Hand-over after the visit to the cookware maker.

They want a stovetop pressure cooker for households that cook for four to six. Their buyers like pressure cooking but find lids awkward and frightening. It sells as a premium product, so feel and long life come before the last saving. Plan for 100,000 a year.

What it must do:
- Hold at least 5.5 litres to the brim (cooks fill two thirds) and take their existing 200 mm steaming basket.
- Cook at 40 and 60 kPa, each within 5 kPa, because their recipe cards are already timed for these. The cook must also be able to let the steam off on purpose.
- Open and close with one hand: at most 40 N to open, and at most 25 N on anything pressed.
- Stay locked above 4 kPa, even if someone heaves on it with 100 N. If it is not properly closed, it must not build pressure.
- Have a second, independent relief that opens below 160 kPa and copes with a 3 kW hob. If that blocks too, it must still fail safely, away from the hands.
- Meet EN 12778, the standard for domestic pressure cookers.

Where it lives:
- On gas, a 180 mm hotplate or an induction zone.
- In a cupboard space 360 mm wide and 250 mm high, closed.
- It is carried with two hands, and either hand may take 100 N.
- Empty, it should weigh no more than 3.5 kg; older customers raised this twice.
- The pot goes in the dishwasher. The lid's seal and the working parts that set the pressure come off without tools for rinsing.

The maker presses, draws and polishes stainless steel. It cannot draw sheet over 3 mm thick. Final assembly is by hand at benches with simple jigs, and nobody there will file one part to fit another.

---

**What the pressure asks for**

1. **Design pressure: 150 kPa.** The second relief opens at 140 kPa, and 10 kPa is left for it to reach full flow. A 3 kW hob boils off about 3000 / 2200 = 1.4 g/s.

2. **Mouth 220 mm, depth 167 mm.** The basket gets 10 mm all round. The volume is π × 1.1² × 1.67 = 6.3 litres. A 230 mm mouth would add 9% to the force on the lid.

3. **Lift on the lid: 6.4 kN.** This is 0.15 MPa × π × 116.4², taken over the pot's rim. The closure must carry it, and it settles the weight of lid and jaws.

**Holding the lid without a twist**

4. **Two sliding jaws grip lid and rim together.** Two other closures lose:
   - *A bayonet lid.* At 3.5 kg with 4 kg of food, the cooker resists turning on a glass hob with about 74 N × 0.2 × 0.106 m = 1.6 N·m. A seal drag of 14 N at the rim turns the pot too, so it needs a second hand. A 150 mm stick handle to hold it by makes the cooker 394 mm wide.
   - *A clamp bar across the lid.* 6.4 kN at mid-span of 240 mm gives 384 N·m. At 200 MPa that takes a 20 x 24 mm steel bar, which weighs 0.9 kg.

5. **Each jaw is a 90° channel of 2.5 mm 304.** Its hook reaches 4.4 mm under the rim. Half the lift is 3.2 kN over 178 mm of rim, or 18 N/mm. With a lever of 10.7 mm to the web, bending is 18 × 10.7 × 6 / 2.5² = 185 MPa. Held open, the jaw's ends clear the rim by about 2.5 mm. A 120° jaw would clear it by only about 0.8 mm.

6. **The lid is drawn from 2.5 mm 304, with a raised middle and a deep skirt.** A flat disc of that sheet would see 1.24 × 0.15 × 116.4² / 2.5² = 400 MPa. As drawn, the lid's band reaches an estimated 190 MPa at 140 kPa, so 204 MPa at 150 kPa. That is just under 304's yield of about 210 MPa, and a water test must show that the lid keeps its shape. The middle stays flat over 119 mm to carry the drive. The edge rolls in to hold the silicone gasket.

7. **The pot is 1.2 mm 304.** Hoop stress is only 0.15 × 110 / 1.2 = 14 MPa, so the wall can be thin. The rim is rolled into a bead 9.5 mm deep, which stops 2 mm from the wall so that it drains.

**One hand for opening, lifting and closing**

8. **A half-ring handle opens the jaws and then lifts the lid.** A knob over a cam disc could also drive the jaws, but the hand would have to twist it and then lift; here one upward pull does both. Raising the handle by 80° turns 11.5 mm cranks, which push a cam plate 14.8 mm. Two slanting slots turn this into 10 mm of travel at each jaw. The arms only place the jaws; the lift stays in the jaws' webs.

9. **A spring closes the jaws and a catch keeps them open.** The closing spring gives 18 N shut and 30 N open. Just before full travel the catch rises into a keyhole of the plate. Pressing the central button frees it: the jaws close and the handle folds.

10. **A lock pin ties the plate to the pressure.** At rest its slot in the lid, 14.5 mm long, leaves about 40 mm² open. With 20 mm², a lid that is not closed would hold an estimated 9 kPa on the 3 kW hob, over the 4 kPa at which it must lock. Steam lifts the pin until its seal shuts the slot and its collar stands in an eye of the plate. The collar enters only when the jaws are within about 0.3 mm of shut, plus play in the slots. Otherwise the slot stays open.

11. **The locked handle is sized for a 100 N heave.** At 65 mm from the pivots, over a crank height of 8.8 mm, this puts 740 N on the plate, or 370 N on each steel crank pin. Two nylon cheeks hold each pin. The outer one is nearer to the plate's ear and takes about 240 N, or 240 / (3.4 × 4) = 18 MPa in its bore.

**Three ways out for steam**

12. **A spring regulator sets the pressure.** On a 4 mm seat, 60 kPa needs 0.75 N. A weight would be 77 g, with another for 40 kPa, to be swapped hot. Here a selector's cam moves the spring's upper seat by 2 mm; at 0.125 N/mm that is 20 kPa. At vent the sleeve rises 4 mm and picks the poppet 1.2 mm off its seat.

13. **The safety valve is a ball on a clear 5 mm bore.** It opens at 2.75 N / 19.6 mm² = 140 kPa. Its spring sits above the lid, out of the food, and a duct leads the steam out sideways.

14. **The gasket is the last outlet.** It can blow through a 24 x 6 mm window in the lid's skirt, between the jaws and away from the side handles.

**Hob and hands**

15. **The base is a 4 mm aluminium disc inside a 0.6 mm cap of magnetic 430.** The cap's lip is brazed to the pot, which keeps dishwater off the aluminium. Its underside is 212 mm across, and restruck 0.5 mm hollow so that it does not rock.

16. **The side handles are 7 mm square 304 bar.** 100 N on two legs, 48 mm out, gives 50 × 48 / 57 = 42 MPa.

**How the pieces are made**

- *Pot, lid, base cap, jaws:* blanked, drawn, trimmed and polished. The lid's holes are pierced after drawing, so they stay round.
- *Arms, cage, cam plate:* progressive dies. The cam plate is 420, hardened.
- *Handle plates, name plate, base disc, badge:* blanked and pressed as needed.
- *Side handles:* bent from square bar and polished.
- *Housing, covers, arc handle, button:* injection moulded in glass-filled nylon, with walls near 2.3 mm and draft.
- *Regulator casing, sleeve and insert:* moulded PPSU. The selector is compression moulded phenolic.
- *Nozzle, safety body, poppet:* turned from stainless bar.
- *Follower and pivot pins, catch, lock pin, safety plug:* cold headed.
- *Gasket:* compression moulded silicone. Flat seals are cut from sheet.
- *Springs:* coiled with closed ends and stress relieved.
- *Bought:* weld studs, nuts, wave washers, screws, ball, grooved crank pins, threaded insert.

**Order of assembly**

1. Braze disc and cap to the pot and restrike the base. Weld on name plate and handles; polish.
2. Weld four studs to the lid. Fit nozzle and safety valve.
3. Press the follower pins into the arms, weld on the jaws in a jig that sets the hook's reach, and screw on the covers.
4. Fit cage, catch, lock pin with its seal, and gasket. Rest the lid on the pot.
5. Grease the slides with food-grade grease; keep the lock pin dry. Drop in the jaw sets, then swing in the cam plate with its spring, tongue first.
6. Press the crank pins into the handle. Hang it in the housing on its pivot pins.
7. Set the regulator casing on the nozzle, then fasten the housing with four nuts.
8. Add button spring and button, which keeps the pivot pins in. Drop in the selector spring and regulator cartridge; turn the selector on.
9. Work the jaws and test every lid with air, the poppet's seat included.

**Check against the brief**

- *Volume and basket:* met; 6.3 litres, 220 mm mouth.
- *Cupboard:* met; 325 mm over the handles, 225 mm high closed.
- *Mass:* **missed.** It weighs 4.4 kg, 0.9 kg over. The lid alone is about 1.2 kg. Even a 0.8 mm pot saves only 0.5 kg and weakens the rim, so I ask the buyer: is 4.4 kg acceptable, plus what the changes below add?
- *40 and 60 kPa within 5 kPa:* met at nominal sizes as the valve opens, **missed in production.** Each millimetre of stack error, or of poppet lift as steam flows, moves the pressure 10 kPa, and there is no adjuster. The air test also covers the poppet's seat. An adjuster must take up the stack error, and a softer spring with longer cam steps the lift; its rate is to be worked out.
- *Letting off steam:* provided by the vent setting; flow to be tested, and also the heat at the fingers on the selector's tab, as the steam leaves through its middle.
- *Opening force:* 27 × 11 / 65 = 5 N square to the handle at its highest, about three quarters through the travel, before friction. A pull straight up needs 30 × 8.8 / (65 × cos 80°) = 23 N at the end; to be tested against 40 N.
- *Button:* estimated at 14 N; to be tested.
- *Locked above 4 kPa:* to be tested. Once up, a 1.8 g pin with its seal on a 73 mm² slot drops near 0.24 kPa by calculation, if nothing sticks.
- *100 N heave:* to be tested. The collar fills the plate's 1.5 mm, but only an estimated 1.2 mm if the pull tips the plate.
- *No pressure unless closed:* **missed if a jaw jams,** as the weak spots below explain. Otherwise 20 mm² open would hold an estimated 4 kPa on 2 kW, so the slot's 40 mm² should hold 4 × (3 / 2 × 20 / 40)² = 2.3 kPa on the 3 kW hob; to be tested. A boil below about 2 × 40 / 20 × √(0.24 / 4) = 1 kW is likely to slip past the pin without lifting it, so the cook must start on a higher flame; the lowest that lifts it is to be tested.
- *Second relief:* opens at 140 kPa by calculation, at nominal sizes; flow at 3 kW to be tested. Each millimetre of stack error moves it 0.33 / 19.6 = 17 kPa, so tolerances for spring and stack that keep it below 160 kPa are still to be worked out.
- *Last outlet:* **missed.** It is estimated to blow between 150 and 275 kPa, which can be well above the 150 kPa that lid and pot are designed for; to be tested with water. A larger window would lower the bottom of that range too, and the gasket must never blow below 150 kPa, before the second relief is at full flow. So the test must set the window's size, and lid, jaws and pot must hold the highest pressure at which the gasket then blows, which may add mass.
- *Hobs:* met for size and magnetic base: 212 mm covers the 180 mm hotplate, and the cap is 430. On gas, the heat that rises to the nylon parts is to be measured.
- *100 N on a side handle:* met in the bar, 42 MPa against a yield of about 210 MPa; welds to be tested. The grips are bare steel and their heat after cooking isn't shown: if a hand can't bear it, they need insulating covers.
- *Washing:* gasket, selector and cartridge come off by hand. The base seal is to be tested.
- *Maker's limits:* met; the thickest drawn sheet is 2.5 mm, and jigs replace fitting.
- *EN 12778:* to be tested.
- *Long life:* not shown; wear of the drive, and how long grease, springs and seals last, need an endurance test.
- *Cost:* not costed, nor is the bench time for 100,000 a year worked out.

Trade-offs and weak spots that remain:
- Rim and hooks yield in small spots at the jaws' ends, with an estimated set of 0.05 mm after 150 kPa. A water test must confirm it.
- The drive needs its grease, so the lid is washed by hand.
- If a jaw jams, cage or arm may bend from about 40 N on the handle. The lock pin reads only the plate, so pressure could then build on a half-shut jaw: both must be stiffened to stand 100 N.
- There is no separate pressure indicator. Only the locked handle tells the cook, so I ask the buyer whether that is enough.

The model that follows doesn't yet have the regulator's adjuster and softer spring, a window sized by test, lid, jaws and pot that hold the highest pressure at which the gasket then blows, or the stiffer cage and arms. I hold its release for these; the mass waits for the buyer.

design.py (build123d, millimetres) builds the pieces and their assembly, and ends with product, the parts list, where each made piece names the folder of its shop programs. Its other words: bodies: what moves as one, the first standing still; joins: how the copies of a body hold; joints: a tree, each at 0 in the pose drawn; after: joints that move first; holds_by: the pair that keeps a setting, or hand, or load; stops: copies that meet at the end of a range; loops: pins that close a linkage; followers: pushed along until they touch; springs: their two ends; order: each copy with the way it comes from, and how far; show: about six seconds of the product at work; comes_out: pulls right out; along: threaded on before the wire is fixed; carries: the load of its use; yearly: how many are made in a year; spec: the ratings, loads, sizes and flows of such a product; turn: leaves its place by turning. Part 1 of 2:

FILE: design.py
"""Stovetop pressure cooker, 6 litres, with two sliding rim jaws."""
from functools import cache
from math import atan2, cos, degrees, radians, sin, sqrt, tan

from build123d import *


# Pot and base: heights from the floor
MOUTH_R, POT_T, POT_H, POT_CORNER = 110, 1.2, 173, 10
RIM_R, RIM_DROP, RIM_CORNER, RIM_GAP = 116.4, 9.5, 3, 2
POT_R = MOUTH_R + POT_T
CAP_R, CAP_T, CAP_H, CAP_SLOPE = POT_R - 2.9, 0.6, 13, 15
DISC_R, DISC_T, CAMBER = 105.5, 4, 0.5
# Side handles
GRIP_Z, GRIP_X, GRIP_ROOT, GRIP_LEG, GRIP_RISE, GRIP_RAMP, GRIP_BEND = 124, 42, 110, 17.5, 38, 12, 15
BAR_W, BAR_H, BAR_EDGE = 7, 7, 1.2
FOOT_T, FOOT_W, FOOT_H, PAD_W, PAD_H, PAD_DRAFT = 1.5, 26, 30, 13, 15, 15
LABEL_W, LABEL_H, LABEL_T, LABEL_Z = 44, 14, 0.8, 117.5
# Lid: from here on, heights count from the deck, the lid's flat middle
DECK, LID_R, BAND, SKIRT = 192, 122, -9, -28
LID_T, CURL_R = 2.5, 5
LID_LINE = [(0, 0), (62, 0, 40), (105, -5.3, 2 * LID_T), (107.5, BAND, LID_T), (LID_R, BAND, 2 * LID_T), (LID_R, SKIRT)]
BLOW_ANGLE, BLOW_Z, BLOW_L, BLOW_H = 157, -17.5, 24, 6  # the gasket's blow-out window
LIP_T, LIP_R, LIP_UP, LIP_DOWN, HEEL_H, FOOTING_T, GASKET_BACK = 1.8, 111, 0.5, 3.5, 6.5, 2.4, LID_R - LID_T + 0.4
# Jaws, arms and covers
JAW_R, JAW_T, JAW_SPAN, JAW_TOP, JAW_LOW, JAW_IN, JAW_TRAVEL = 125.5, 2.5, 90, -6.3, -31.5, 112, 10
CAGE_T, ARM_T, ARM_W, ARM_START, ARM_KNEE, ARM_SLOPE, ARM_END = 1.2, 2, 28, 8, 101, 50, 118
ARM_TOP = CAGE_T + ARM_T
ARM_ANKLE = ARM_KNEE + (CAGE_T - JAW_TOP) / tan(radians(ARM_SLOPE))
COVER_W, COVER_IN, COVER_OUT, COVER_TOP, COVER_FALL, STRIP_X, STRIP_H = 60, 79.6, 122, 14.5, 14, -9.5, 2.2
COVER_HEM = [(60, 0), (73, -1), (101, -4.3), (106, JAW_TOP + 0.2), (130, JAW_TOP + 0.2)]
COVER_SCREWS, SCREW_HOLE, SCREW_DEPTH = [(-6, 87), (6, 87)], 3.2, 8
# Housing, arc handle and button
WALL = 2.3
HOUSE_R, HOUSE_EDGE, CREASE, COLLAR_FOOT, COLLAR_TOP, WELL_R = 79, 16, (66.5, 24.5), (41.3, 26), (36, 29.5), 34.7
HOUSE_HEM = [(0, -1.1), (75, -1.1), (102, -4.4), (140, -4.4)]
WELL_Z, HOLD_Z = 8.3, 5.3  # underside of the well's floor, and of its guides
RECESS_IN, RECESS_OUT, RECESS_END, RECESS_Z = 49, 74.2, -11.4, 14
DOT_R, DOT_STEP = 60, 17
ARC_IN, ARC_OUT, HUB_R, SWING = 51, 71.5, 4.5, 80
PIVOT_Z = RECESS_Z + HUB_R
PIVOT_D, PIVOT_L, PIVOT_Y, PIVOT_HEAD_T, THRUST_Y = 4, 35.5, 28.5, 1.3, RECESS_IN + 0.6
CRANK, NOSE_R, CHEEK_W, CHEEKS, CRANK_PIN_D, CRANK_PIN_L = 11.5, 3.5, 4, (51, 60), 4, 12
CRANK_X, CRANK_Z = -CRANK * sin(radians(SWING / 2)), PIVOT_Z - CRANK * cos(radians(SWING / 2))
STROKE, CRANK_END = -2 * CRANK_X, CHEEKS[1] + CHEEK_W
WINDOW_X = sqrt(NOSE_R ** 2 - (RECESS_Z - WALL - CRANK_Z) ** 2) - CRANK_X + 0.05  # the cranks' stop
BUTTON_R, BUTTON_TOP, BADGE_R, BADGE_T = 34.2, 30.3, 30.8, 0.8
BADGE_Z = BUTTON_TOP - 0.5
# Cage, cam plate, catch and lock pin
PLATE_T, PLATE_Z, PLATE_W, EAR_Y, EAR_TOP, EAR_BEND, OVERRUN = 1.5, ARM_TOP + 0.1, 25.5, 59.5, 11.4, 2.3, 0.04
TAIL_W, TAIL_END, TONGUE_W, TONGUE_ROOT, TONGUE_END = 18, -59, 5, 10, 60
CAGE_BACK, CAGE_FRONT, CAGE_SIDE, CAGE_W, FORK_W, FORK_H, FORK_CUT, PLAY = -40, 55, 67, 40, 42, 8, 2.5, 0.3
PIN_D, PIN_Y, PIN_HEAD = 5, 20, 7
STUDS = [(x, y) for x in (-25, 25) for y in (-13.5, 13.5)]
CATCH_FLATS, CATCH_HEAD, CATCH_SEAT, CATCH_TOP, CATCH_DIP, CATCH_LIFT = 5.5, 10.5, 21, 28, 0.9, HOLD_Z - PLATE_Z
LOCK_X, LOCK_D, LOCK_NECK, LOCK_COLLAR, LOCK_COLLAR_H, LOCK_CONE, LOCK_TOP, LOCK_LIFT, LOCK_GROOVE = -29, 5, 4.4, 9, 3, 30, 12, 2, 4
SEAL_D, SEAL_BORE, SEAL_T, SEAL_SQUEEZE = 18.5, 3.4, 2, 0.25
# Valves: both bushes have a hexagon, an M8 x 1 thread, a shoulder that meets the lid when the sealing washer is squeezed by 20%, and a cross-drilled tip
THREAD, THREAD_END, THREAD_L, SHOULDER_D, WASHER_D, WASHER_T = 8, -11.5, 10, 10, 16, 1.5
HEX_FLATS, HEX_Z, HEX_TOP, TIP_D, TIP_END, INLET_D, INLET_Z = 17, 1.2, 3.7, 6.6, -16.5, 3, -14
SAFETY_R, SAFETY_ANGLE, SAFETY_BORE, SAFETY_SEAT, SAFETY_LIFT, BALL_D = 52, 135, 5, 4.5, 2, 8
CUP_D, CUP_BORE, CUP_TOP, PLUG_Z, OUTLET_D, OUTLET_Z, DUCT_W = 12, 9, 20, 17.5, 4, 7, 22
SAFETY_AT = (SAFETY_R * cos(radians(SAFETY_ANGLE)), SAFETY_R * sin(radians(SAFETY_ANGLE)))
BALL_Z = SAFETY_SEAT + sqrt(BALL_D ** 2 - SAFETY_BORE ** 2) / 2
BALL_SPRING_Z = BALL_Z + 2.4
VALVE_R, VALVE_ANGLE = 81, 225
VALVE_AT = (VALVE_R * cos(radians(VALVE_ANGLE)), VALVE_R * sin(radians(VALVE_ANGLE)))
TOWER_R, TOWER_TOP, TAB_ANGLE, TAB_W = 18.4, 17, -75, 5
# The selector's clockwise turn to each dot (vent, 40 kPa, 60 kPa), and back to where it lifts off; it stands on the vent's long flat
SETTING = degrees(atan2(DOT_R * sin(radians(DOT_STEP)), VALVE_R - DOT_R * cos(radians(DOT_STEP))))
LOW_AT, EXIT_AT = TAB_ANGLE + 360 - VALVE_ANGLE, -30
VENT_AT, HIGH_AT = LOW_AT - SETTING, LOW_AT + SETTING
KNOB_R, KNOB_TOP_R, KNOB_EDGE, KNOB_TOP, KNOB_BORE = 17, 15.3, 30, 31.5, 9.5
NECK_R, LUG_R, LUG_Z, LIP_Z, CASING_R, CASING_TOP = 14, 15.7, 12.8, 15, 11.7, 18
KEY_R, KEY_W, KEY_Z, KEY_TOP = 9.8, 3.5, 6, 12
NOZZLE_BORE, NOZZLE_D, CASING_FLOOR, SEAT_Z = 4, 6.5, 5, 16
# Sleeve, poppet and insert: heights at 60 kPa; at vent the sleeve stands CAM_VENT higher, and holds the poppet VENT_GAP off its seat
SLEEVE_R, SLEEVE_FOOT, SLEEVE_Z, SLEEVE_TOP, RIB_W = 9.15, 8, 11.5, 21.5, 3
CAM_Z, CAM_STEP, CAM_VENT, EXIT_RIDGE, VENT_GAP = 20.5, 2, 4, 0.7, 1.2
POPPET_R, POPPET_TOP, POCKET_Z, POPPET_LIFT = 4.5, 23, 18.5, 2.5
RING_R, RING_IN, RING_Z, RING_TOP, SPOKE_Z, INSERT_TOP, SPOKE_ANGLE = 8, 6.2, 20, 23, 27, 29, 20
RING_PARTING = SLEEVE_TOP + 0.4  # the insert's parting line and gate lie clear above its seat in the sleeve
# Springs: wire, outside diameter, active coils, free length, fitted length
SPRINGS = {
    "Closing spring": (0.9, 7.4, 26, 68, CAGE_FRONT - TONGUE_ROOT),  # 18 N shut, 30 N open
    "Button spring": (0.7, 9, 5, 14.8, CATCH_SEAT - WELL_Z - WALL),
    "Selector spring": (0.8, 11.6, 3, 14, SLEEVE_Z + CAM_VENT - CASING_FLOOR),  # 3 N at vent, 7 N at 60 kPa
    "Regulating spring": (0.3, 3.9, 12, 14.4, SPOKE_Z + CAM_VENT - POCKET_Z - VENT_GAP),  # 60 kPa on the 4 mm seat, 40 kPa one step up
    "Safety spring": (0.5, 7.4, 5, 15.7, PLUG_Z - BALL_SPRING_Z),
}
WAVE_T = 0.5  # a DIN 137 wave washer locks each nut
UP = (Align.CENTER, Align.CENTER, Align.MIN)


def outline(points):
    """A face through corners (x, y) or (x, y, radius)."""
    with BuildSketch(mode=Mode.PRIVATE) as sketch:
        with BuildLine():
            Polyline(*[p[:2] for p in points], close=True)
        make_face()
        for x, y, r in (p for p in points if len(p) > 2):
            fillet(sketch.vertices().sort_by_distance((x, y, 0))[0], r)
    face = sketch.face()
    return face if face.normal_at().Z > 0 else -face


def turned(points):
    """The solid of revolution about z of an outline in (r, z)."""
    return Solid.revolve(Plane.XZ * outline(points), 360, Axis.Z)


def beside(line, t):
    """The line that runs t to the left of this one: the other face of a wall."""
    ways = [(Vector(b[:2]) - Vector(a[:2])).normalized() for a, b in zip(line, line[1:])]
    result = []
    for p, a, b in zip(line, ways[:1] + ways, ways + ways[-1:]):
        q = Vector(p[:2]) + Vector(-a.Y - b.Y, a.X + b.X) * t / (1 + a.dot(b))
        result.append((q.X, q.Y, *(r - t if a.cross(b).Z > 0 else r + t for r in p[2:])))
    return result


def walled(line, t):
    return line + beside(line, t)[::-1]


def mirrored(half):
    """The whole of an outline that is symmetric about x."""
    return half + [(p[0], -p[1], *p[2:]) for p in half[::-1]]


def rod(d, z0, z1, at=(0, 0)):
    return Solid.make_cylinder(d / 2, z1 - z0, Plane((*at, z0)))


def hexagon(flats, z0, z1):
    return Solid.extrude(Plane.XY.offset(z0) * Face(Wire.make_polygon([Vector(flats / sqrt(3), 0).rotate(Axis.Z, 60 * k) for k in range(6)])), (0, 0, z1 - z0))


def block(x0, x1, y0, y1, z0, z1):
    return Solid.make_box(x1 - x0, y1 - y0, z1 - z0, Plane((x0, y0, z0)))


# ---------------------------------------------------------------- pot
def base_line(z, r, *corner):
    """The base is restruck hollow after brazing, so that heat and pressure never make it rock."""
    knee = CAP_R / 2
    return [(0, z + CAMBER), (knee, z + CAMBER, 5000), (r, z + CAMBER * (CAP_R - r) / knee, *corner)]


RIM_IN, RIM_LOW = RIM_R - POT_T, POT_H - RIM_DROP + POT_T
POT_LINE = base_line(CAP_T + DISC_T, POT_R, POT_CORNER) + [
    (POT_R, POT_H - POT_T, RIM_CORNER - POT_T), (RIM_IN, POT_H - POT_T, RIM_CORNER - POT_T), (RIM_IN, RIM_LOW, POT_T), (POT_R + RIM_GAP, RIM_LOW)]


def cap_line(height):
    return base_line(0, CAP_R, 3) + [(CAP_R + height * tan(radians(CAP_SLOPE)), height)]


def make_pot():
    with BuildPart() as pot:
        with BuildSketch(Plane.XZ):
            add(outline(walled(POT_LINE, POT_T)))
        revolve(axis=Axis.Z)
    return pot.part


def make_base_disc():
    with BuildPart() as disc:
        with BuildSketch(Plane.XZ):
            add(outline(base_line(CAP_T, DISC_R) + base_line(CAP_T + DISC_T, DISC_R)[::-1]))
        revolve(axis=Axis.Z)
    return disc.part


def make_base_cap():
    """Its lip lies on the pot's corner; its underside, 212 across, suits a 180 mm hotplate or an induction zone."""
    with BuildPart() as cap:
        with BuildSketch(Plane.XZ):
            add(outline(walled(cap_line(CAP_H + 1), CAP_T)))
        revolve(axis=Axis.Z)
        split(bisect_by=Plane.XY.offset(CAP_H), keep=Keep.BOTTOM)
    return cap.part


def foot_form(t):
    """The pot's wall and the pad, t thicker than their hidden side; the pad's middle is the origin."""
    with BuildPart(mode=Mode.PRIVATE) as form:
        with BuildSketch(Plane.XZ.offset(FOOT_T - t)):
            grow = 2 * (t - FOOT_T) * tan(radians(45 - PAD_DRAFT / 2))
            RectangleRounded(PAD_W + grow, PAD_H + grow, 2.5 + t)
        extrude(amount=14, taper=-PAD_DRAFT)
        fillet(form.faces().sort_by(Axis.Y)[-1].edges(), FOOT_T + t)
        add(rod(2 * (POT_R + t), -FOOT_H, FOOT_H, (-GRIP_X, -GRIP_ROOT)))
        fillet([e for e in form.edges(Select.NEW) if abs(e.center().Z) < FOOT_H - 1 and e.length < FOOT_H], 2 * FOOT_T - t)
    return form.part


def make_handle_plate():
    with BuildPart() as plate:
        add(foot_form(FOOT_T))
        add(foot_form(0), mode=Mode.SUBTRACT)
        with BuildSketch(Plane.XZ.offset(-1)):
            RectangleRounded(FOOT_W, FOOT_H, 3)
        extrude(amount=25, mode=Mode.INTERSECT)
    return plate.part


def make_side_handle():
    """Bent bar; the origin lies between its two ends."""
    a = radians(GRIP_RISE)
    knee = Vector(0, GRIP_LEG + GRIP_BEND * sin(a), GRIP_BEND * (1 - cos(a)))
    ramp, side = Vector(0, cos(a), sin(a)), Vector(-GRIP_X, 0, 0)
    with BuildPart() as handle:
        with BuildLine() as path:
            leg = Line(side, side + (0, GRIP_LEG, 0))
            bend = TangentArc(leg @ 1, side + knee, tangent=leg % 1)
            rise = Line(bend @ 1, bend @ 1 + ramp * GRIP_RAMP)
            corner = TangentArc(rise @ 1, rise @ 1 + (ramp + (1, 0, 0)) * GRIP_BEND, tangent=ramp)
            Line(corner @ 1, corner @ 1 + (GRIP_X - GRIP_BEND, 0, 0))
        with BuildSketch(Plane.XZ), Locations((-GRIP_X, 0)):
            RectangleRounded(BAR_W, BAR_H, BAR_EDGE)
        sweep(path=path.wire())
        mirror(about=Plane.YZ)
    return handle.part


def make_name_plate():
    with BuildPart() as plate:
        with BuildSketch(Plane.XZ):
            RectangleRounded(LABEL_W, LABEL_H, 2)
        extrude(amount=2 * POT_R)
        Cylinder(POT_R + LABEL_T, 2 * LABEL_H, mode=Mode.INTERSECT)
        Cylinder(POT_R, 2 * LABEL_H, mode=Mode.SUBTRACT)
    return plate.part


# ---------------------------------------------------------------- lid
LID_HOLES = [(VALVE_AT, THREAD + 0.3), (SAFETY_AT, THREAD + 0.3)]
PURGE_W, PURGE_L = LOCK_D + 0.5, 9  # with the lock pin down, the ends of its slot leave about 40 mm2 open


@cache
def lid_form(t):
    """All that lies t or more under the lid's top, with a flat seat for the nozzle."""
    with BuildPart(mode=Mode.PRIVATE) as form:
        line = beside(LID_LINE, -t)
        add(turned(line + [(line[-1][0], SKIRT - 20), (0, SKIRT - 20)]))
        with Locations(VALVE_AT):
            add(turned(beside([(0, 0), (11, 0, 4), (19, -6.5)], -t) + [(0, -9)]))
    return form.part


def make_lid():
    """Hung in the two jaws at the safety valve's 1.4 bar, its band reaches 190 MPa and its skirt 165 MPa. The rolled-in edge carries the gasket."""
    with BuildPart() as lid:
        add(lid_form(0))
        add(lid_form(LID_T), mode=Mode.SUBTRACT)
        split(bisect_by=Plane.XY.offset(SKIRT + CURL_R))
        with BuildSketch(Plane.XZ), Locations((LID_R - CURL_R, SKIRT + CURL_R)):
            Circle(CURL_R)
            Circle(CURL_R - LID_T, mode=Mode.SUBTRACT)
            Rectangle(2 * CURL_R, 2 * CURL_R, align=(Align.MIN, Align.MAX), mode=Mode.INTERSECT)
        revolve(axis=Axis.Z)
        with BuildSketch(Plane.YZ.rotated((0, 0, BLOW_ANGLE)).offset(LID_R - CURL_R)), Locations((0, BLOW_Z)):
            SlotOverall(BLOW_L, BLOW_H)  # where the skirt bends least, and away from the handles
        extrude(amount=2 * CURL_R, mode=Mode.SUBTRACT)
        for at, d in LID_HOLES:
            with Locations(at):
                Hole(d / 2, 2 * LID_T)
        with BuildSketch(), Locations((LOCK_X, 0)):
            SlotCenterToCenter(PURGE_L, PURGE_W, rotation=90)
        extrude(amount=-LID_T, mode=Mode.SUBTRACT)
    return lid.part


HEEL_TOP, HEEL_LOW = BAND - LID_T, BAND - LID_T - HEEL_H
GASKET_LINE = [(LIP_R, HEEL_LOW - LIP_DOWN), (GASKET_BACK, HEEL_LOW, 2.6), (GASKET_BACK, HEEL_TOP, 2.6), (LIP_R, HEEL_TOP + LIP_UP)]


def make_gasket():
    """Two slanting lips that the pressure spreads, and a foot that springs in 2.5 mm behind the lid's rolled edge. Drawn relaxed: the lid's weight seats the lips."""
    foot, inner = SKIRT + LID_T, GASKET_BACK - FOOTING_T
    with BuildPart() as gasket:
        with BuildSketch(Plane.XZ):
            add(outline(walled(GASKET_LINE, LIP_T)))
            add(outline([(inner, HEEL_LOW), (inner, foot), (GASKET_BACK, foot, 2.2), (GASKET_BACK, HEEL_LOW + 3)]))
        revolve(axis=Axis.Z)
    return gasket.part


def jaw_line(inner):
    return [(inner, JAW_LOW), (JAW_R, JAW_LOW, 2 * JAW_T), (JAW_R, JAW_TOP, 2 * JAW_T), (inner, JAW_TOP)]


def make_jaw():
    """Its hook reaches 4.4 mm under the rim, and clears it by 2.5 mm when the catch holds it open."""
    with BuildPart() as jaw:
        with BuildSketch(Plane.XZ.rotated((0, 0, 90 - JAW_SPAN / 2))):
            add(outline(walled(jaw_line(JAW_IN), JAW_T)))
        revolve(axis=Axis.Z, revolution_arc=JAW_SPAN)
        fillet([e for e in jaw.edges().filter_by(Axis.Z) if abs(abs(e.center().X) - JAW_IN * sin(radians(JAW_SPAN / 2))) < 0.01], 4)
    return jaw.part


def make_arm():
    """Strip that steps down to the jaw under the cover. It only places the jaw: a pull on the locked handle ends at the lock pin."""
    with BuildPart() as arm:
        with BuildSketch(Plane.YZ):
            add(outline(walled([(ARM_START, CAGE_T), (ARM_KNEE, CAGE_T, ARM_T), (ARM_ANKLE, JAW_TOP, 2 * ARM_T), (ARM_END, JAW_TOP)], ARM_T)))
        extrude(amount=ARM_W / 2, both=True)
        fillet(arm.edges().filter_by(Axis.Z), 2)
        with Locations((0, PIN_Y)):
            Hole(PIN_D / 2)
        with Locations(*COVER_SCREWS):
            Hole(SCREW_HOLE / 2)
    return arm.part


PIN_LINE = [(0, 0.2), (PIN_HEAD / 2, 0.2), (PIN_HEAD / 2, CAGE_T), (PIN_D / 2 + 0.03, CAGE_T), (PIN_D / 2 + 0.03, HOLD_Z - 0.3), (0, HOLD_Z - 0.3)]


def make_follower_pin():
    """Knurled where it is pressed into the arm; its head runs in the cage's slot."""
    with BuildPart() as pin:
        add(turned(PIN_LINE))
    return pin.part


def cover_top(y):
    return COVER_TOP - (y - COVER_IN) * tan(radians(COVER_FALL))

@cache
def cover_form(t):
    """The outside of an arm cover, or t inside it: a sloping slab with a raised strip along one side."""
    low, lean = JAW_TOP - 5, tan(radians(2))
    ring = turned([(COVER_IN + t - 0.2, low), (COVER_OUT - t + 0.2, low), (COVER_OUT - t - 1, 25), (COVER_IN + t + 0.5, 25)])
    slabs = []
    for left, right, rise in ((-COVER_W / 2 + t + 5, COVER_W / 2 - t, -t), (-COVER_W / 2 + t, STRIP_X - t + 0.8, STRIP_H - t)):
        with BuildPart(mode=Mode.PRIVATE) as slab:
            with BuildSketch(Plane.XZ.offset(-60)):
                add(outline([(left - 0.2, low), (right + 0.2, low), (right - 30 * lean, 25), (left + 30 * lean, 25)]))
            extrude(amount=-70)
            add(ring, mode=Mode.INTERSECT)
            split(bisect_by=Plane((0, COVER_IN, COVER_TOP + rise), z_dir=(0, sin(radians(COVER_FALL)), cos(radians(COVER_FALL)))), keep=Keep.BOTTOM)
            if not t:
                top = slab.faces().sort_by(Axis.Z)[-1].edges().sort_by(Axis.Y)
                corners = [e for e in slab.edges() if e.center().Y > 110 and abs((e % 0.5).Z) > 0.9]
                outer = [e for e in top[1:] + corners if abs(e.center().X - STRIP_X) > 2]
                fillet(outer, 2.5)
        slabs.append(slab.part)
    return slabs[0] + slabs[1]


def under_hem(rise=0):
    """All that lies under the lower edge of an arm cover."""
    return Solid.extrude(Plane.YZ.offset(-80) * outline([(20, rise), *((y, z + rise) for y, z in COVER_HEM), (170, JAW_TOP + 0.2 + rise), (170, -60), (20, -60)]), (160, 0, 0))

def arm_gap(y0, y1):
    return Solid.extrude(Plane.XZ.offset(-y0) * outline([(-ARM_W / 2 - 0.9, -15), (ARM_W / 2 + 0.9, -15), (ARM_W / 2 + 0.5, ARM_TOP + 0.4), (-ARM_W / 2 - 0.5, ARM_TOP + 0.4)]), (0, y1 - y0, 0))


@cache
def make_far_cover():
    with BuildPart() as cover:
        add(cover_form(0))
        add([cover_form(WALL), under_hem(), arm_gap(70, COVER_IN + 4)], mode=Mode.SUBTRACT)
        for x, y in COVER_SCREWS:
            with Locations((x, y, ARM_TOP)):
                Cone(2.9, 3.1, cover_top(y) - ARM_TOP - 1.2, align=UP)
                Cylinder(1.2, SCREW_DEPTH, align=UP, mode=Mode.SUBTRACT)
    return cover.part


def make_near_cover():
    with BuildPart() as cover:
        add(make_far_cover().mirror(Plane.XZ))
    return cover.part


# ---------------------------------------------------------------- drive
def flange(plane, width, foot, top, t, r):
    """A wall bent up, with inner radius r, from a plate whose underside is at foot; its inner face lies at the plane's x = 0."""
    return Solid.extrude(plane.offset(-width / 2) * outline(walled([(-r - 0.5, foot), (t, foot, r + t), (t, top)], t)), plane.z_dir * width)


SPRING_GAP = SPRINGS["Closing spring"][1] + 1
CAGE_HOLES = [*((at, 6) for at in STUDS), ((0, 0), CATCH_HEAD + 2)]
JAW_FITTING = JAW_TRAVEL + 4.5  # this far out, a jaw passes the lid's skirt
CAGE_SLOT, TONGUE_ROOF = JAW_FITTING + 1.5, PLATE_Z + PLATE_T + 0.7
PLATE_MID = PLATE_Z + PLATE_T / 2


def make_cage():
    """A cross with a wall at each end: forks guide the arms and the cam plate's tail, and a window holds its tongue and the closing spring down."""
    t = CAGE_T
    with BuildPart() as cage:
        with BuildSketch():
            add(outline(mirrored([(CAGE_BACK + t, CAGE_W / 2), (-FORK_W / 2, CAGE_W / 2, 3), (-FORK_W / 2, CAGE_SIDE - t),
                                  (FORK_W / 2, CAGE_SIDE - t), (FORK_W / 2, CAGE_W / 2, 3), (CAGE_FRONT - t, CAGE_W / 2)])))
        extrude(amount=t)
        for angle, reach, width in ((0, CAGE_FRONT, CAGE_W), (90, CAGE_SIDE, FORK_W), (180, -CAGE_BACK, CAGE_W), (270, CAGE_SIDE, FORK_W)):
            add(flange(Plane.XZ.shift_origin((reach, 0, 0)), width, 0, FORK_H, t, t).rotate(Axis.Z, angle))
        with BuildSketch():
            for at, d in CAGE_HOLES:
                with Locations(at):
                    Circle(d / 2)
            with Locations((LOCK_X, 0)):  # clear of the lock pin's collar and of the whole slot under it
                SlotOverall(PURGE_L + PURGE_W + 2.5, LOCK_COLLAR + 4, rotation=90)
            with PolarLocations(PIN_Y + JAW_FITTING / 2, 2, 90):
                SlotCenterToCenter(CAGE_SLOT, PIN_HEAD + PLAY)
            with PolarLocations(CAGE_SIDE, 2, 90):
                RectangleRounded(2 * FORK_CUT, ARM_W + PLAY, 1)
            with Locations((CAGE_BACK, 0)):
                RectangleRounded(2 * FORK_CUT, TAIL_W + PLAY, 1)
        extrude(amount=FORK_H, mode=Mode.SUBTRACT)
        add(block(CAGE_FRONT - 1, CAGE_FRONT + 2, -(TONGUE_W + PLAY) / 2, (TONGUE_W + PLAY) / 2, 0, TONGUE_ROOF), mode=Mode.SUBTRACT)
        add(block(TONGUE_ROOT - 1, CAGE_FRONT + 2, -SPRING_GAP / 2, SPRING_GAP / 2, 0, 2 * t + 0.2), mode=Mode.SUBTRACT)
    return cage.part


EAR_ROOT, EAR_TIP_R = EAR_Y - PLATE_T - EAR_BEND, 0.8
WINDOW_RUN = 2  # the crank's window tapers this far into the ear's bend, clear of the cheek wherever the handle floats on its pins


def plate_half(reach, *tip):
    """Half of the cam plate's outline; the ears end at reach. Each is forked for a crank pin, and has a window for the crank's inner cheek at its root."""
    back, front, slot, wide = CRANK_X - PLATE_W / 2, CRANK_X + PLATE_W / 2, (CRANK_PIN_D + PLAY) / 2, NOSE_R + PLAY
    fork = [(slot, reach, *tip), (slot, EAR_ROOT + WINDOW_RUN), (wide, EAR_ROOT - 0.5), (wide, CHEEKS[0] - 1.5, 1)]
    return [(TAIL_END, TAIL_W / 2, 2), (back, TAIL_W / 2, 1), (back, reach, *tip),
            *((CRANK_X - x, *p) for x, *p in fork), *((CRANK_X + x, *p) for x, *p in fork[::-1]),
            (front, reach, *tip), (front, 8, 1.5), (TONGUE_ROOT, 8, 2), (TONGUE_ROOT, TONGUE_W / 2), (TONGUE_END, TONGUE_W / 2, 1.5)]


def plate_slots():
    """Two cam slots, then the narrow parts of the catch's and the lock pin's keyholes: start, end, width."""
    cams = [(*[(-k * STROKE, s * (PIN_Y + k * JAW_TRAVEL)) for k in (-OVERRUN, 1 + OVERRUN)], PIN_D + PLAY) for s in (1, -1)]
    return cams + [((x + 1, 0), (x - STROKE, 0), width) for x, width in ((0, CATCH_FLATS + 0.5), (LOCK_X, LOCK_NECK + 0.8))]


# The catch rises 1 mm of stroke before the handle's stop; the lock's eye lies where the closing spring has taken up the play
PLATE_EYES = [((0.35 - STROKE, 0), CATCH_HEAD + 1.3), ((LOCK_X + 0.25, 0), LOCK_COLLAR + 1.4)]


def make_cam_plate():
    """The cranks push its forked ears; its slots spread the jaws; its tongue guides the closing spring. Its cam slots and the catch's keyhole run in food-grade grease."""
    t = PLATE_T
    ear = flange(Plane((CRANK_X, EAR_Y - t, 0), (0, 1, 0), (1, 0, 0)), PLATE_W, PLATE_Z, EAR_TOP, t, EAR_BEND)
    with BuildPart() as plate:
        add([block(TAIL_END, TONGUE_END, -EAR_ROOT, EAR_ROOT, PLATE_Z, PLATE_Z + t), ear, ear.mirror(Plane.XZ)])
        with BuildSketch(Plane.XY.offset(PLATE_Z)):
            add(outline(mirrored(plate_half(EAR_Y))))
            for a, b, width in plate_slots():
                SlotCenterPoint((Vector(a) + Vector(b)) / 2, b, width, mode=Mode.SUBTRACT)
            for at, d in PLATE_EYES:
                with Locations(at):
                    Circle(d / 2, mode=Mode.SUBTRACT)
        extrude(amount=EAR_TOP, mode=Mode.INTERSECT)
        fillet(plate.edges().filter_by(Axis.Y).group_by(Axis.Z)[-1], EAR_TIP_R)
    return plate.part


CATCH_R, RELIEF_D, RELIEF_TOP = CATCH_FLATS / sqrt(3), 3, CATCH_SEAT + 1.5  # the M4 thread's undercut
CATCH_LINE = [(0, CATCH_DIP), (CATCH_HEAD / 2, CATCH_DIP), (CATCH_HEAD / 2, PLATE_Z), (CATCH_R, PLATE_Z), (CATCH_R, CATCH_SEAT),
              (RELIEF_D / 2, CATCH_SEAT), (RELIEF_D / 2, RELIEF_TOP), (2, RELIEF_TOP), (2, CATCH_TOP), (0, CATCH_TOP)]


def make_catch():
    """Its head rides under the cam plate and rises into the keyhole when the jaws are open. The housing keys its hexagon, so the button screws on and off by hand."""
    with BuildPart() as catch:
        add(turned(CATCH_LINE))
        add(rod(CATCH_HEAD, PLATE_Z, CATCH_SEAT) - hexagon(CATCH_FLATS, PLATE_Z, CATCH_SEAT), mode=Mode.SUBTRACT)
    return catch.part


LOCK_SEAL_Z = -LID_T - LOCK_LIFT - SEAL_T
LOCK_LINE = [(0, LOCK_SEAL_Z - 1.5), (LOCK_D / 2, LOCK_SEAL_Z - 1.5), (LOCK_D / 2, LOCK_SEAL_Z), (LOCK_GROOVE / 2, LOCK_SEAL_Z), (LOCK_GROOVE / 2, LOCK_SEAL_Z + SEAL_T),
             (LOCK_D / 2, LOCK_SEAL_Z + SEAL_T), *((d / 2, (d - PURGE_W) / 2 * tan(radians(LOCK_CONE))) for d in (LOCK_D, LOCK_COLLAR)),
             (LOCK_COLLAR / 2, LOCK_COLLAR_H), (LOCK_NECK / 2, LOCK_COLLAR_H), (LOCK_NECK / 2, LOCK_TOP - 1.2), (LOCK_NECK / 2 - 0.7, LOCK_TOP), (0, LOCK_TOP)]


def make_lock_pin():
    with BuildPart() as pin:
        add(turned(LOCK_LINE))
    return pin.part


def make_washer(d, bore, t):
    with BuildPart() as washer:
        Cylinder(d / 2, t, align=UP)
        Hole(bore / 2)
    return washer.part


def make_valve_seal():
    return make_washer(SEAL_D, SEAL_BORE, SEAL_T)


def make_sealing_washer():
    return make_washer(WASHER_D, SHOULDER_D, WASHER_T)


def make_spring(name):
    wire, outer, _, _, fitted = SPRINGS[name]
    return make_washer(outer, outer - 2 * wire, fitted)


# ---------------------------------------------------------------- housing
def recess(grow, floor):
    """The arc handle's recess, or the wall that lies grow round it."""
    rise = 20 * tan(radians(1.5))
    with BuildPart(mode=Mode.PRIVATE) as pocket:
        add(turned([(RECESS_IN - grow, floor), (RECESS_OUT + grow, floor), (RECESS_OUT + grow + rise, floor + 20), (RECESS_IN - grow - rise, floor + 20)]))
        split(bisect_by=Plane((RECESS_END - grow, 0, floor), z_dir=(20, 0, rise)))
        fillet([e for e in pocket.edges() if e.center().X < RECESS_END and abs((e % 0.5).Z) > 0.9], 3.5 + grow)
    return pocket.part


def under_housing(rise=0):
    """All that lies under the housing's lower edge, which follows the lid."""
    return turned([(r, z + rise) for r, z in HOUSE_HEM] + [(HOUSE_HEM[-1][0], -60), (0, -60)])


def duct():
    """A wall round the safety valve, down to the lid: it leads the steam out sideways, clear of the drive and the grips."""
    with BuildPart(mode=Mode.PRIVATE) as wall:
        for width, taper, mode in ((DUCT_W + 2.2, -0.6, Mode.ADD), (DUCT_W, 0.6, Mode.SUBTRACT)):
            with BuildSketch(Plane.XY.offset(-2)), PolarLocations(HOUSE_R, 1, SAFETY_ANGLE):
                SlotCenterToCenter(2 * (HOUSE_R - SAFETY_R), width)
            extrude(amount=28, taper=taper, mode=mode)
        add(turned([(r, z + 0.3) for r, z, *_ in LID_LINE[:3]] + [(0, -10)]), mode=Mode.SUBTRACT)
    return wall.part


@cache
def housing_room():
    """The hollow under the housing, with the notches that open into it."""
    inner, well = HOUSE_R - WALL, WELL_R + WALL
    with BuildPart(mode=Mode.PRIVATE) as room:
        add(turned([(0, -8), (inner + 0.15, -8), (inner - 0.4, HOUSE_EDGE - 1.1, 1), (CREASE[0] - 0.8, CREASE[1] - WALL),
                    (COLLAR_FOOT[0] - 1, COLLAR_FOOT[1] - WALL), (well + 0.2, COLLAR_FOOT[1], 0.6), (well - 0.2, WELL_Z, 2), (0, WELL_Z)]))
        add(recess(WALL, RECESS_Z - WALL), mode=Mode.SUBTRACT)
        with Locations((*VALVE_AT, LIP_Z)):
            Cone(TOWER_R + WALL - 0.3, TOWER_R + WALL + 0.1, 15, align=UP, mode=Mode.SUBTRACT)
        with Locations((*VALVE_AT, -8)):
            Cone(LUG_R + 2.3, LUG_R + 0.4, LIP_Z + 8, align=UP)
        for angle in (0, 180):
            add(arm_gap(70, HOUSE_R + 2).rotate(Axis.Z, angle))
            with BuildSketch(Plane.XZ.rotated((0, 0, angle)).offset(WELL_R + 1)):  # cheeks that take the cranks' thrust from the pivot pins
                add(outline([(2.15, RECESS_Z), (3.5, RECESS_Z), (3.7, 27), (2, 27)]))
                mirror(about=Plane.YZ)
            extrude(amount=RECESS_IN - WELL_R - 2, mode=Mode.SUBTRACT)
            with BuildSketch(Plane.XZ.rotated((0, 0, angle)).offset(WELL_R - 1.2)):  # saddles for the pivot pins
                r = PIVOT_D / 2 + 0.1
                add(outline([(-r - 0.25, 0), (r + 0.25, 0), (r, PIVOT_Z), (-r, PIVOT_Z)]))
                with Locations((0, PIVOT_Z)):
                    Circle(r)
            extrude(amount=RECESS_IN - WELL_R + 1.7)
        add(duct(), mode=Mode.SUBTRACT)
        with BuildSketch(Plane.YZ.rotated((0, 0, SAFETY_ANGLE)).offset(70)):  # the duct's outlet
            add(outline([(-9.5, -8), (9.5, -8), (9, 9, 2), (-9, 9, 2)]))
        extrude(amount=12)
    return room.part


@cache
def make_housing():
    floor = WELL_Z + WALL
    with BuildPart() as housing:
        add(turned([(0, -6), (HOUSE_R + 0.1, -6), (HOUSE_R - 0.4, HOUSE_EDGE, 3), (*CREASE, 2), (*COLLAR_FOOT, 1), (*COLLAR_TOP, 0.8),
                    (WELL_R, COLLAR_TOP[1], 0.5), (WELL_R - 0.4, floor, 0.6), (0, floor)]))
        add(recess(0, RECESS_Z), mode=Mode.SUBTRACT)
        fillet([e for e in housing.edges(Select.NEW) if min((e @ 0).Z, (e @ 1).Z) > RECESS_Z + 1], 1.5)
        with Locations((*VALVE_AT, -6)):
            Cone(TOWER_R + 1.8, TOWER_R, TOWER_TOP + 6, align=UP)
        with Locations((*VALVE_AT, TOWER_TOP)):
            Cone(TOWER_R - 0.3, TOWER_R + 0.1, 15, align=UP, mode=Mode.SUBTRACT)
        add([housing_room(), under_housing()], mode=Mode.SUBTRACT)
        add(recess(0, RECESS_Z).moved(Pos(0, 0, -WALL - 0.2)) & block(-20, WINDOW_X, -CRANK_END - 0.8, CRANK_END + 0.8, 0, RECESS_Z + 0.1), mode=Mode.SUBTRACT)  # room for the cranks, and their stop
        with BuildSketch(Plane((*VALVE_AT, LIP_Z))), PolarLocations(KEY_R, 1, VALVE_ANGLE):  # the casing's key
            Rectangle(TOWER_R - KEY_R, KEY_W, align=(Align.MIN, Align.CENTER))
        extrude(amount=KEY_Z - LIP_Z, taper=0.6)
        with BuildSketch(Plane((*VALVE_AT, TOWER_TOP))):  # the selector's bayonet
            Circle(NECK_R + 0.2)
            Rectangle(2 * LUG_R + 0.4, 6.6, rotation=TAB_ANGLE + 90 - EXIT_AT)
            Circle(LUG_R + 0.3, mode=Mode.INTERSECT)
        extrude(amount=KEY_TOP - TOWER_TOP, mode=Mode.SUBTRACT)
        with Locations(*[(*at, CAGE_T) for at in STUDS]):  # bosses, guides, ribs and cradles
            Cone(4, 4.2, WELL_Z - CAGE_T, align=UP)
        for x, r, foot in ((0, 4.9, HOLD_Z), (LOCK_X, 4.3, HOLD_Z + 0.2)):
            with Locations((x, 0, foot)):
                Cone(r, r + 0.1, WELL_Z - foot, align=UP)
        add([hexagon(CATCH_FLATS + PLAY, 0, floor), rod(LOCK_NECK + 0.4, 0, floor, (LOCK_X, 0)), *(rod(4.5, 0, floor, at) for at in STUDS)], mode=Mode.SUBTRACT)
        with Locations(*[(*at, CAGE_T) for at in STUDS]):
            Cone(3, 2.2, 1.4, align=UP, mode=Mode.SUBTRACT)
        with BuildSketch(Plane.XY.offset(WELL_Z)):  # rails that keep the cam plate's wings and tail from tipping
            for x, y, length in ((0, 27, 24), (-7, 7, 52)):
                with Locations((x, y), (x, -y)):
                    Rectangle(length, 1.6)
        extrude(amount=HOLD_Z - WELL_Z, taper=1)
        with BuildSketch(Plane.XY.offset(floor)), GridLocations(0, 2 * PIVOT_Y + 3.5, 1, 2):
            Rectangle(10, 2)
        extrude(amount=PIVOT_Z - floor, taper=1)
        with Locations((0, 0, PIVOT_Z)):
            Cylinder(PIVOT_D / 2 + 0.1, 2 * PIVOT_Y + 7, rotation=(90, 0, 0), mode=Mode.SUBTRACT)
        with Locations((0, 0, CREASE[1] - 0.1)), PolarLocations(DOT_R, 3, VALVE_ANGLE - DOT_STEP, 2 * DOT_STEP, endpoint=True):
            Cone(0.7, 0.9, 1, align=UP, mode=Mode.SUBTRACT)  # the three settings
    return housing.part


@cache
def arc_room():
    """The hollow under the arc handle; at each end the crank's two cheeks run up into it as webs, and a rib ties the outer one to the wall."""
    top = PIVOT_Z + HUB_R - 2.5
    with BuildPart(mode=Mode.PRIVATE) as room:
        add(turned([(ARC_IN + WALL, RECESS_Z - 1), (ARC_OUT - WALL, RECESS_Z - 1), (ARC_OUT - WALL - 0.25, top, 1), (ARC_IN + WALL + 0.25, top, 2)]))
        split(bisect_by=Plane((-1.8, 0, PIVOT_Z), z_dir=(40, 0, -1)))
        with BuildSketch(Plane.XY.offset(top)):
            for y in CHEEKS:
                with GridLocations(0, 2 * y + CHEEK_W, 1, 2):
                    Rectangle(2 * HUB_R, CHEEK_W + 0.3)
            with GridLocations(0, 2 * CHEEKS[1] + CHEEK_W, 1, 2):
                Rectangle(ARC_OUT, 1.7)
        extrude(amount=RECESS_Z - top - 1, taper=1, mode=Mode.SUBTRACT)
    return room.part


def handle_bores(side):
    """The pivot pin's bore and the crank pin's, at one end of the arc."""
    pivot, crank = (Plane((x, side * THRUST_Y, z), z_dir=(0, side, 0)) for x, z in ((0, PIVOT_Z), (CRANK_X, CRANK_Z)))
    return [Solid.make_cone(PIVOT_D / 2 + 0.1, PIVOT_D / 2 + 0.55, 50, pivot),  # its core draws out through the outer wall, down in the recess
            Solid.make_cylinder(CRANK_PIN_D / 2 - 0.025, 50, crank)]


def cheek_slices():
    """Where the cranks' cheeks lie, one each side of an ear of the cam plate; they narrow downward."""
    wedge = Solid.extrude(Plane.YZ.offset(-30) * outline([(0.25, 0), (CHEEK_W - 0.25, 0), (CHEEK_W, PIVOT_Z + HUB_R), (0, PIVOT_Z + HUB_R)]), (60, 0, 0))
    return Part() + [Pos(0, y, 0) * wedge for y in (*CHEEKS, *(-y - CHEEK_W for y in CHEEKS))]


@cache
def make_arc_handle():
    top = PIVOT_Z + HUB_R
    with BuildPart() as cranks:
        with BuildSketch(Plane.XZ):
            with Locations(Location((0, PIVOT_Z), 90 - SWING / 2)):
                add(outline([(0, HUB_R - 0.3), (-CRANK, NOSE_R), (-CRANK, -NOSE_R), (0, -HUB_R + 0.3)]))
            with Locations((CRANK_X, CRANK_Z)):
                Circle(NOSE_R)
        extrude(amount=ARC_OUT, both=True)
    with BuildPart() as handle:
        add(turned([(ARC_IN, RECESS_Z), (ARC_OUT, RECESS_Z), (ARC_OUT - 0.25, top, 2), (ARC_IN + 0.25, top, 3.5)]))
        with BuildSketch(Plane.XZ), Locations((ARC_OUT / 2, PIVOT_Z)):
            SlotCenterToCenter(ARC_OUT, 2 * HUB_R)
        extrude(amount=ARC_OUT, both=True, mode=Mode.INTERSECT)
        add(arc_room(), mode=Mode.SUBTRACT)
        add(cranks.part & cheek_slices())
        for side in (1, -1):
            with BuildSketch(Plane.XZ.offset(-side * THRUST_Y)), Locations((0, PIVOT_Z)):  # thrust collar
                Circle(3.2)
                Rectangle(3.2, HUB_R, align=(Align.MIN, Align.MAX))
            extrude(amount=-side * WALL)
            add(handle_bores(side), mode=Mode.SUBTRACT)
    return handle.part


PIVOT_LINE = [(0, -PIVOT_HEAD_T), (3, -PIVOT_HEAD_T), (3, 0), (PIVOT_D / 2, 0), (PIVOT_D / 2, PIVOT_L - 1), (PIVOT_D / 2 - 0.5, PIVOT_L), (0, PIVOT_L)]


def make_pivot_pin():
    """Slid in from the well with a finger; the button's inner ring keeps it in."""
    with BuildPart() as pin:
        add(turned(PIVOT_LINE))
    return pin.part


KEEPER_R, KEEPER_Z, INSERT_D, INSERT_L = PIVOT_Y - PIVOT_HEAD_T - 0.4, PIVOT_Z - 1, 5, 6
GATE_X, GATE_D = 10, 2.5  # the post that the button is gated on: its end hangs free in the well
BUTTON_UNDER = [(0, CATCH_SEAT), (4.9, CATCH_SEAT), (5.1, BADGE_Z - WALL, 0.6), (KEEPER_R - 1.5, BADGE_Z - WALL, 0.6), (KEEPER_R - 1.3, KEEPER_Z), (KEEPER_R, KEEPER_Z),
                (KEEPER_R + 0.2, BADGE_Z - WALL, 0.6), (BUTTON_R - WALL, BADGE_Z - WALL, 1), (BUTTON_R - WALL + 0.15, CATCH_SEAT + 1), (BUTTON_R, CATCH_SEAT + 1)]


def make_button():
    """It unscrews with its badge, and uncovers the housing's four nuts."""
    with BuildPart() as button:
        add(turned(BUTTON_UNDER + [(BUTTON_R - 0.2, BUTTON_TOP, 1.2), (BADGE_R + 0.3, BUTTON_TOP), (BADGE_R + 0.2, BADGE_Z), (0, BADGE_Z)]))
        with Locations((GATE_X, 0, KEEPER_Z)):
            Cone(GATE_D / 2, GATE_D / 2 + 0.2, BADGE_Z - WALL - KEEPER_Z, align=UP)
        Hole(INSERT_D / 2, 40)
    return button.part


def make_badge():
    with BuildPart() as badge:
        Cylinder(BADGE_R, BADGE_T, align=UP)
    return badge.part

# ---------------------------------------------------------------- valves, each about its own axis
HEX_R = HEX_FLATS / sqrt(3)
BUSH_SHANK = [(TIP_D / 2, TIP_END), (TIP_D / 2, THREAD_END), (THREAD / 2, THREAD_END + 0.7), (THREAD / 2, 0), (SHOULDER_D / 2, 0), (SHOULDER_D / 2, HEX_Z), (HEX_R, HEX_Z)]
NOZZLE_LINE = [(HEX_R, HEX_TOP), (NOZZLE_D / 2, HEX_TOP), (NOZZLE_D / 2, SEAT_Z - 0.6), (NOZZLE_D / 2 - 0.6, SEAT_Z)]
CUP_LINE = [(HEX_R, HEX_TOP), (CUP_D / 2, HEX_TOP), (CUP_D / 2, CUP_TOP)]


def make_bush(line, bore):
    """The cross hole gives the inlet three mouths, so that no one skin or bean blocks it."""
    with BuildPart() as bush:
        add(turned(BUSH_SHANK + line + [(bore / 2, line[-1][1]), (bore / 2, TIP_END)]))
        add(hexagon(HEX_FLATS, TIP_END, CUP_TOP), mode=Mode.INTERSECT)
        with Locations((0, 0, INLET_Z)):
            Cylinder(INLET_D / 2, THREAD, rotation=(90, 0, 0), mode=Mode.SUBTRACT)
    return bush.part


def make_nozzle():
    return make_bush(NOZZLE_LINE, NOZZLE_BORE)

def make_safety_body():
    """A clear 5 mm bore under the ball; the spring lies in the cup, out of the food and above the outlets."""
    with BuildPart() as body:
        add(make_bush(CUP_LINE, SAFETY_BORE))
        add(rod(CUP_BORE, SAFETY_SEAT, CUP_TOP), mode=Mode.SUBTRACT)
        with Locations((0, 0, OUTLET_Z)):
            Cylinder(OUTLET_D / 2, HEX_FLATS, rotation=(90, 0, 0), mode=Mode.SUBTRACT)
    return body.part


BALL_STOP = BALL_Z + BALL_D / 2 + SAFETY_LIFT
PLUG_LINE = [(0, BALL_STOP), (3, BALL_STOP), (3, PLUG_Z), (CUP_BORE / 2 + 0.03, PLUG_Z), (CUP_BORE / 2 + 0.03, CUP_TOP), (5.5, CUP_TOP), (5.5, CUP_TOP + 1.2), (0, CUP_TOP + 1.2)]


def make_safety_plug():
    """Knurled, and pressed into the cup up to its head; its spigot centres the spring and stops the ball."""
    with BuildPart() as plug:
        add(turned(PLUG_LINE))
    return plug.part


def make_casing():
    """The selector spring holds it on the nozzle's hexagon, and the housing keys it; the selector turns on its outside, and its spigot grips the spring."""
    bore, spigot = NOZZLE_D / 2 + 0.2, SPRINGS["Selector spring"][1] / 2 - SPRINGS["Selector spring"][0]
    with BuildPart() as casing:
        add(turned([(bore, HEX_TOP), (CASING_R + 0.1, HEX_TOP), (CASING_R - 0.1, CASING_TOP), (SLEEVE_R + 0.4, CASING_TOP), (SLEEVE_R + 0.2, CASING_FLOOR, 0.5),
                    (spigot, CASING_FLOOR), (spigot - 0.05, CASING_FLOOR + 1.2), (bore, CASING_FLOOR + 1.2)]))
        for angle, width, foot in ((0, RIB_W, SLEEVE_FOOT), (180, RIB_W, SLEEVE_FOOT), (VALVE_ANGLE - TAB_ANGLE, KEY_W, KEY_Z)):  # slots for the sleeve's ribs and the key
            with BuildSketch(Plane.YZ.rotated((0, 0, angle))):
                add(outline([(-width / 2 - 0.15, foot - 1), (width / 2 + 0.15, foot - 1), (width / 2 + 0.3, CASING_TOP), (-width / 2 - 0.3, CASING_TOP)]))
            extrude(amount=CASING_R + 1, mode=Mode.SUBTRACT)
    return casing.part


LEDGE_Z = SEAT_Z + 1 + VENT_GAP - CAM_VENT
SPRING_POCKET = SPRINGS["Selector spring"][1] / 2 + 0.9


def make_sleeve():
    """The cam moves it along its axis; it carries the poppet and, in the insert, the regulating spring's upper seat. With the selector off it lifts out, and rinses through."""
    floor = SLEEVE_Z + 1.5
    with BuildPart() as sleeve:
        add(turned([(NOZZLE_D / 2 + 0.3, SLEEVE_Z), (SPRING_POCKET, SLEEVE_Z, 0.5), (SPRING_POCKET + 0.1, SLEEVE_FOOT), (SLEEVE_R, SLEEVE_FOOT), (SLEEVE_R - 0.15, SLEEVE_TOP),
                    (RING_R + 0.05, SLEEVE_TOP), (RING_R + 0.05, RING_Z), (7.2, RING_Z), (7.05, floor), (NOZZLE_D / 2 + 0.3, floor)]))
        for side in (1, -1):  # ribs whose round noses follow the selector's cam
            with BuildSketch(Plane.YZ.offset(side * 8.5)):
                add(outline([(-RIB_W / 2, SLEEVE_FOOT), (RIB_W / 2, SLEEVE_FOOT), (RIB_W / 2 - 0.12, CAM_Z, 1.3), (-RIB_W / 2 + 0.12, CAM_Z, 1.3)]))
            extrude(amount=side * 3.5)
        add(Solid.make_cone(CASING_R, CASING_R - 0.2, 20, Plane.XY.offset(SLEEVE_FOOT)), mode=Mode.INTERSECT)
        for inner, top, width in ((POPPET_R + 0.25, RING_Z, 1.4), (NOZZLE_D / 2 + 0.4, LEDGE_Z, 1.7)):  # guides, and ledges that lift the poppet; steam passes between them
            with BuildSketch(Plane.XY.offset(floor)), PolarLocations(inner, 3, 30):
                Rectangle(7.6 - inner, width, align=(Align.MIN, Align.CENTER))
            extrude(amount=top - floor, taper=0.7)
    return sleeve.part


POPPET_LINE = [(1, SEAT_Z - 1), (3, SEAT_Z + 1), (POPPET_R, SEAT_Z + 1), (POPPET_R, POPPET_TOP - 0.6), (POPPET_R - 0.6, POPPET_TOP)]
POCKET_D = 4.4


def make_poppet():
    """A 90 degree cone that seats on the edge of the nozzle's bore."""
    with BuildPart() as poppet:
        add(turned([(0, SEAT_Z - 1), *POPPET_LINE, (0, POPPET_TOP)]))
        with Locations((0, 0, POPPET_TOP)):
            Hole(POCKET_D / 2, POPPET_TOP - POCKET_Z)
    return poppet.part


def make_valve_insert():
    with BuildPart() as insert:
        add(turned([(POPPET_R + 0.5, RING_TOP - 1), (7.1, RING_TOP - 1), (6.8, INSERT_TOP, 0.8), (2, INSERT_TOP), (2, SPOKE_Z), (POPPET_R + 0.35, SPOKE_Z)]))
        with BuildSketch(Plane.XY.offset(RING_Z)), PolarLocations(5, 3):
            Rectangle(7, 2.7)
        extrude(amount=INSERT_TOP - RING_Z, taper=1, mode=Mode.INTERSECT)
        add(turned([(RING_IN, RING_Z), (RING_R, RING_Z), (RING_R, RING_PARTING), (RING_R - 0.1, RING_TOP, 0.6), (RING_IN + 0.05, RING_TOP)]))
        add(turned([(0, POCKET_Z + POPPET_LIFT), (1.2, POCKET_Z + POPPET_LIFT), (1.35, SPOKE_Z), (3.1, SPOKE_Z), (3, INSERT_TOP + 0.3, 0.4),
                    (2.1, INSERT_TOP + 0.3), (2, INSERT_TOP - 0.2), (0, INSERT_TOP - 0.2)]))
    return insert.part


# The cam: the selector's turn, and how far the sleeve may rise. Ridges keep each pressure, and a higher one bars the way out
CAM = [(EXIT_AT - 9, CAM_VENT), (EXIT_AT + 6, CAM_VENT), (EXIT_AT + 15, CAM_VENT - EXIT_RIDGE), (EXIT_AT + 17, CAM_VENT - EXIT_RIDGE), (-5, CAM_VENT), (VENT_AT + 5, CAM_VENT),
       (LOW_AT - 12, CAM_STEP - 0.3), (LOW_AT - 9, CAM_STEP - 0.3), (LOW_AT - 4, CAM_STEP), (LOW_AT + 4, CAM_STEP),
       (HIGH_AT - 12, -0.3), (HIGH_AT - 9, -0.3), (HIGH_AT - 4, 0), (HIGH_AT + 9, 0)]


@cache
def selector_room():
    """The bore that turns on the casing, and the two cam tracks above it."""
    with BuildPart(mode=Mode.PRIVATE) as room:
        for start in (0, 180):
            for angle, rise in [(CAM[0][0] - 0.8, -2.3), *CAM, (CAM[-1][0] + 0.4, -2.3)]:
                add(Plane.XZ.rotated((0, 0, start + angle)) * outline([(8, CASING_TOP), (14, CASING_TOP), (14, CAM_Z + rise), (8, CAM_Z + rise)]))
            loft(ruled=True)
        add(rod(30, LUG_Z - 1, CASING_TOP + 0.5))
        add(Solid.make_cone(CASING_R + 0.3, CASING_R + 0.1, 16, Plane.XY.offset(LUG_Z - 1)), mode=Mode.INTERSECT)
    return room.part
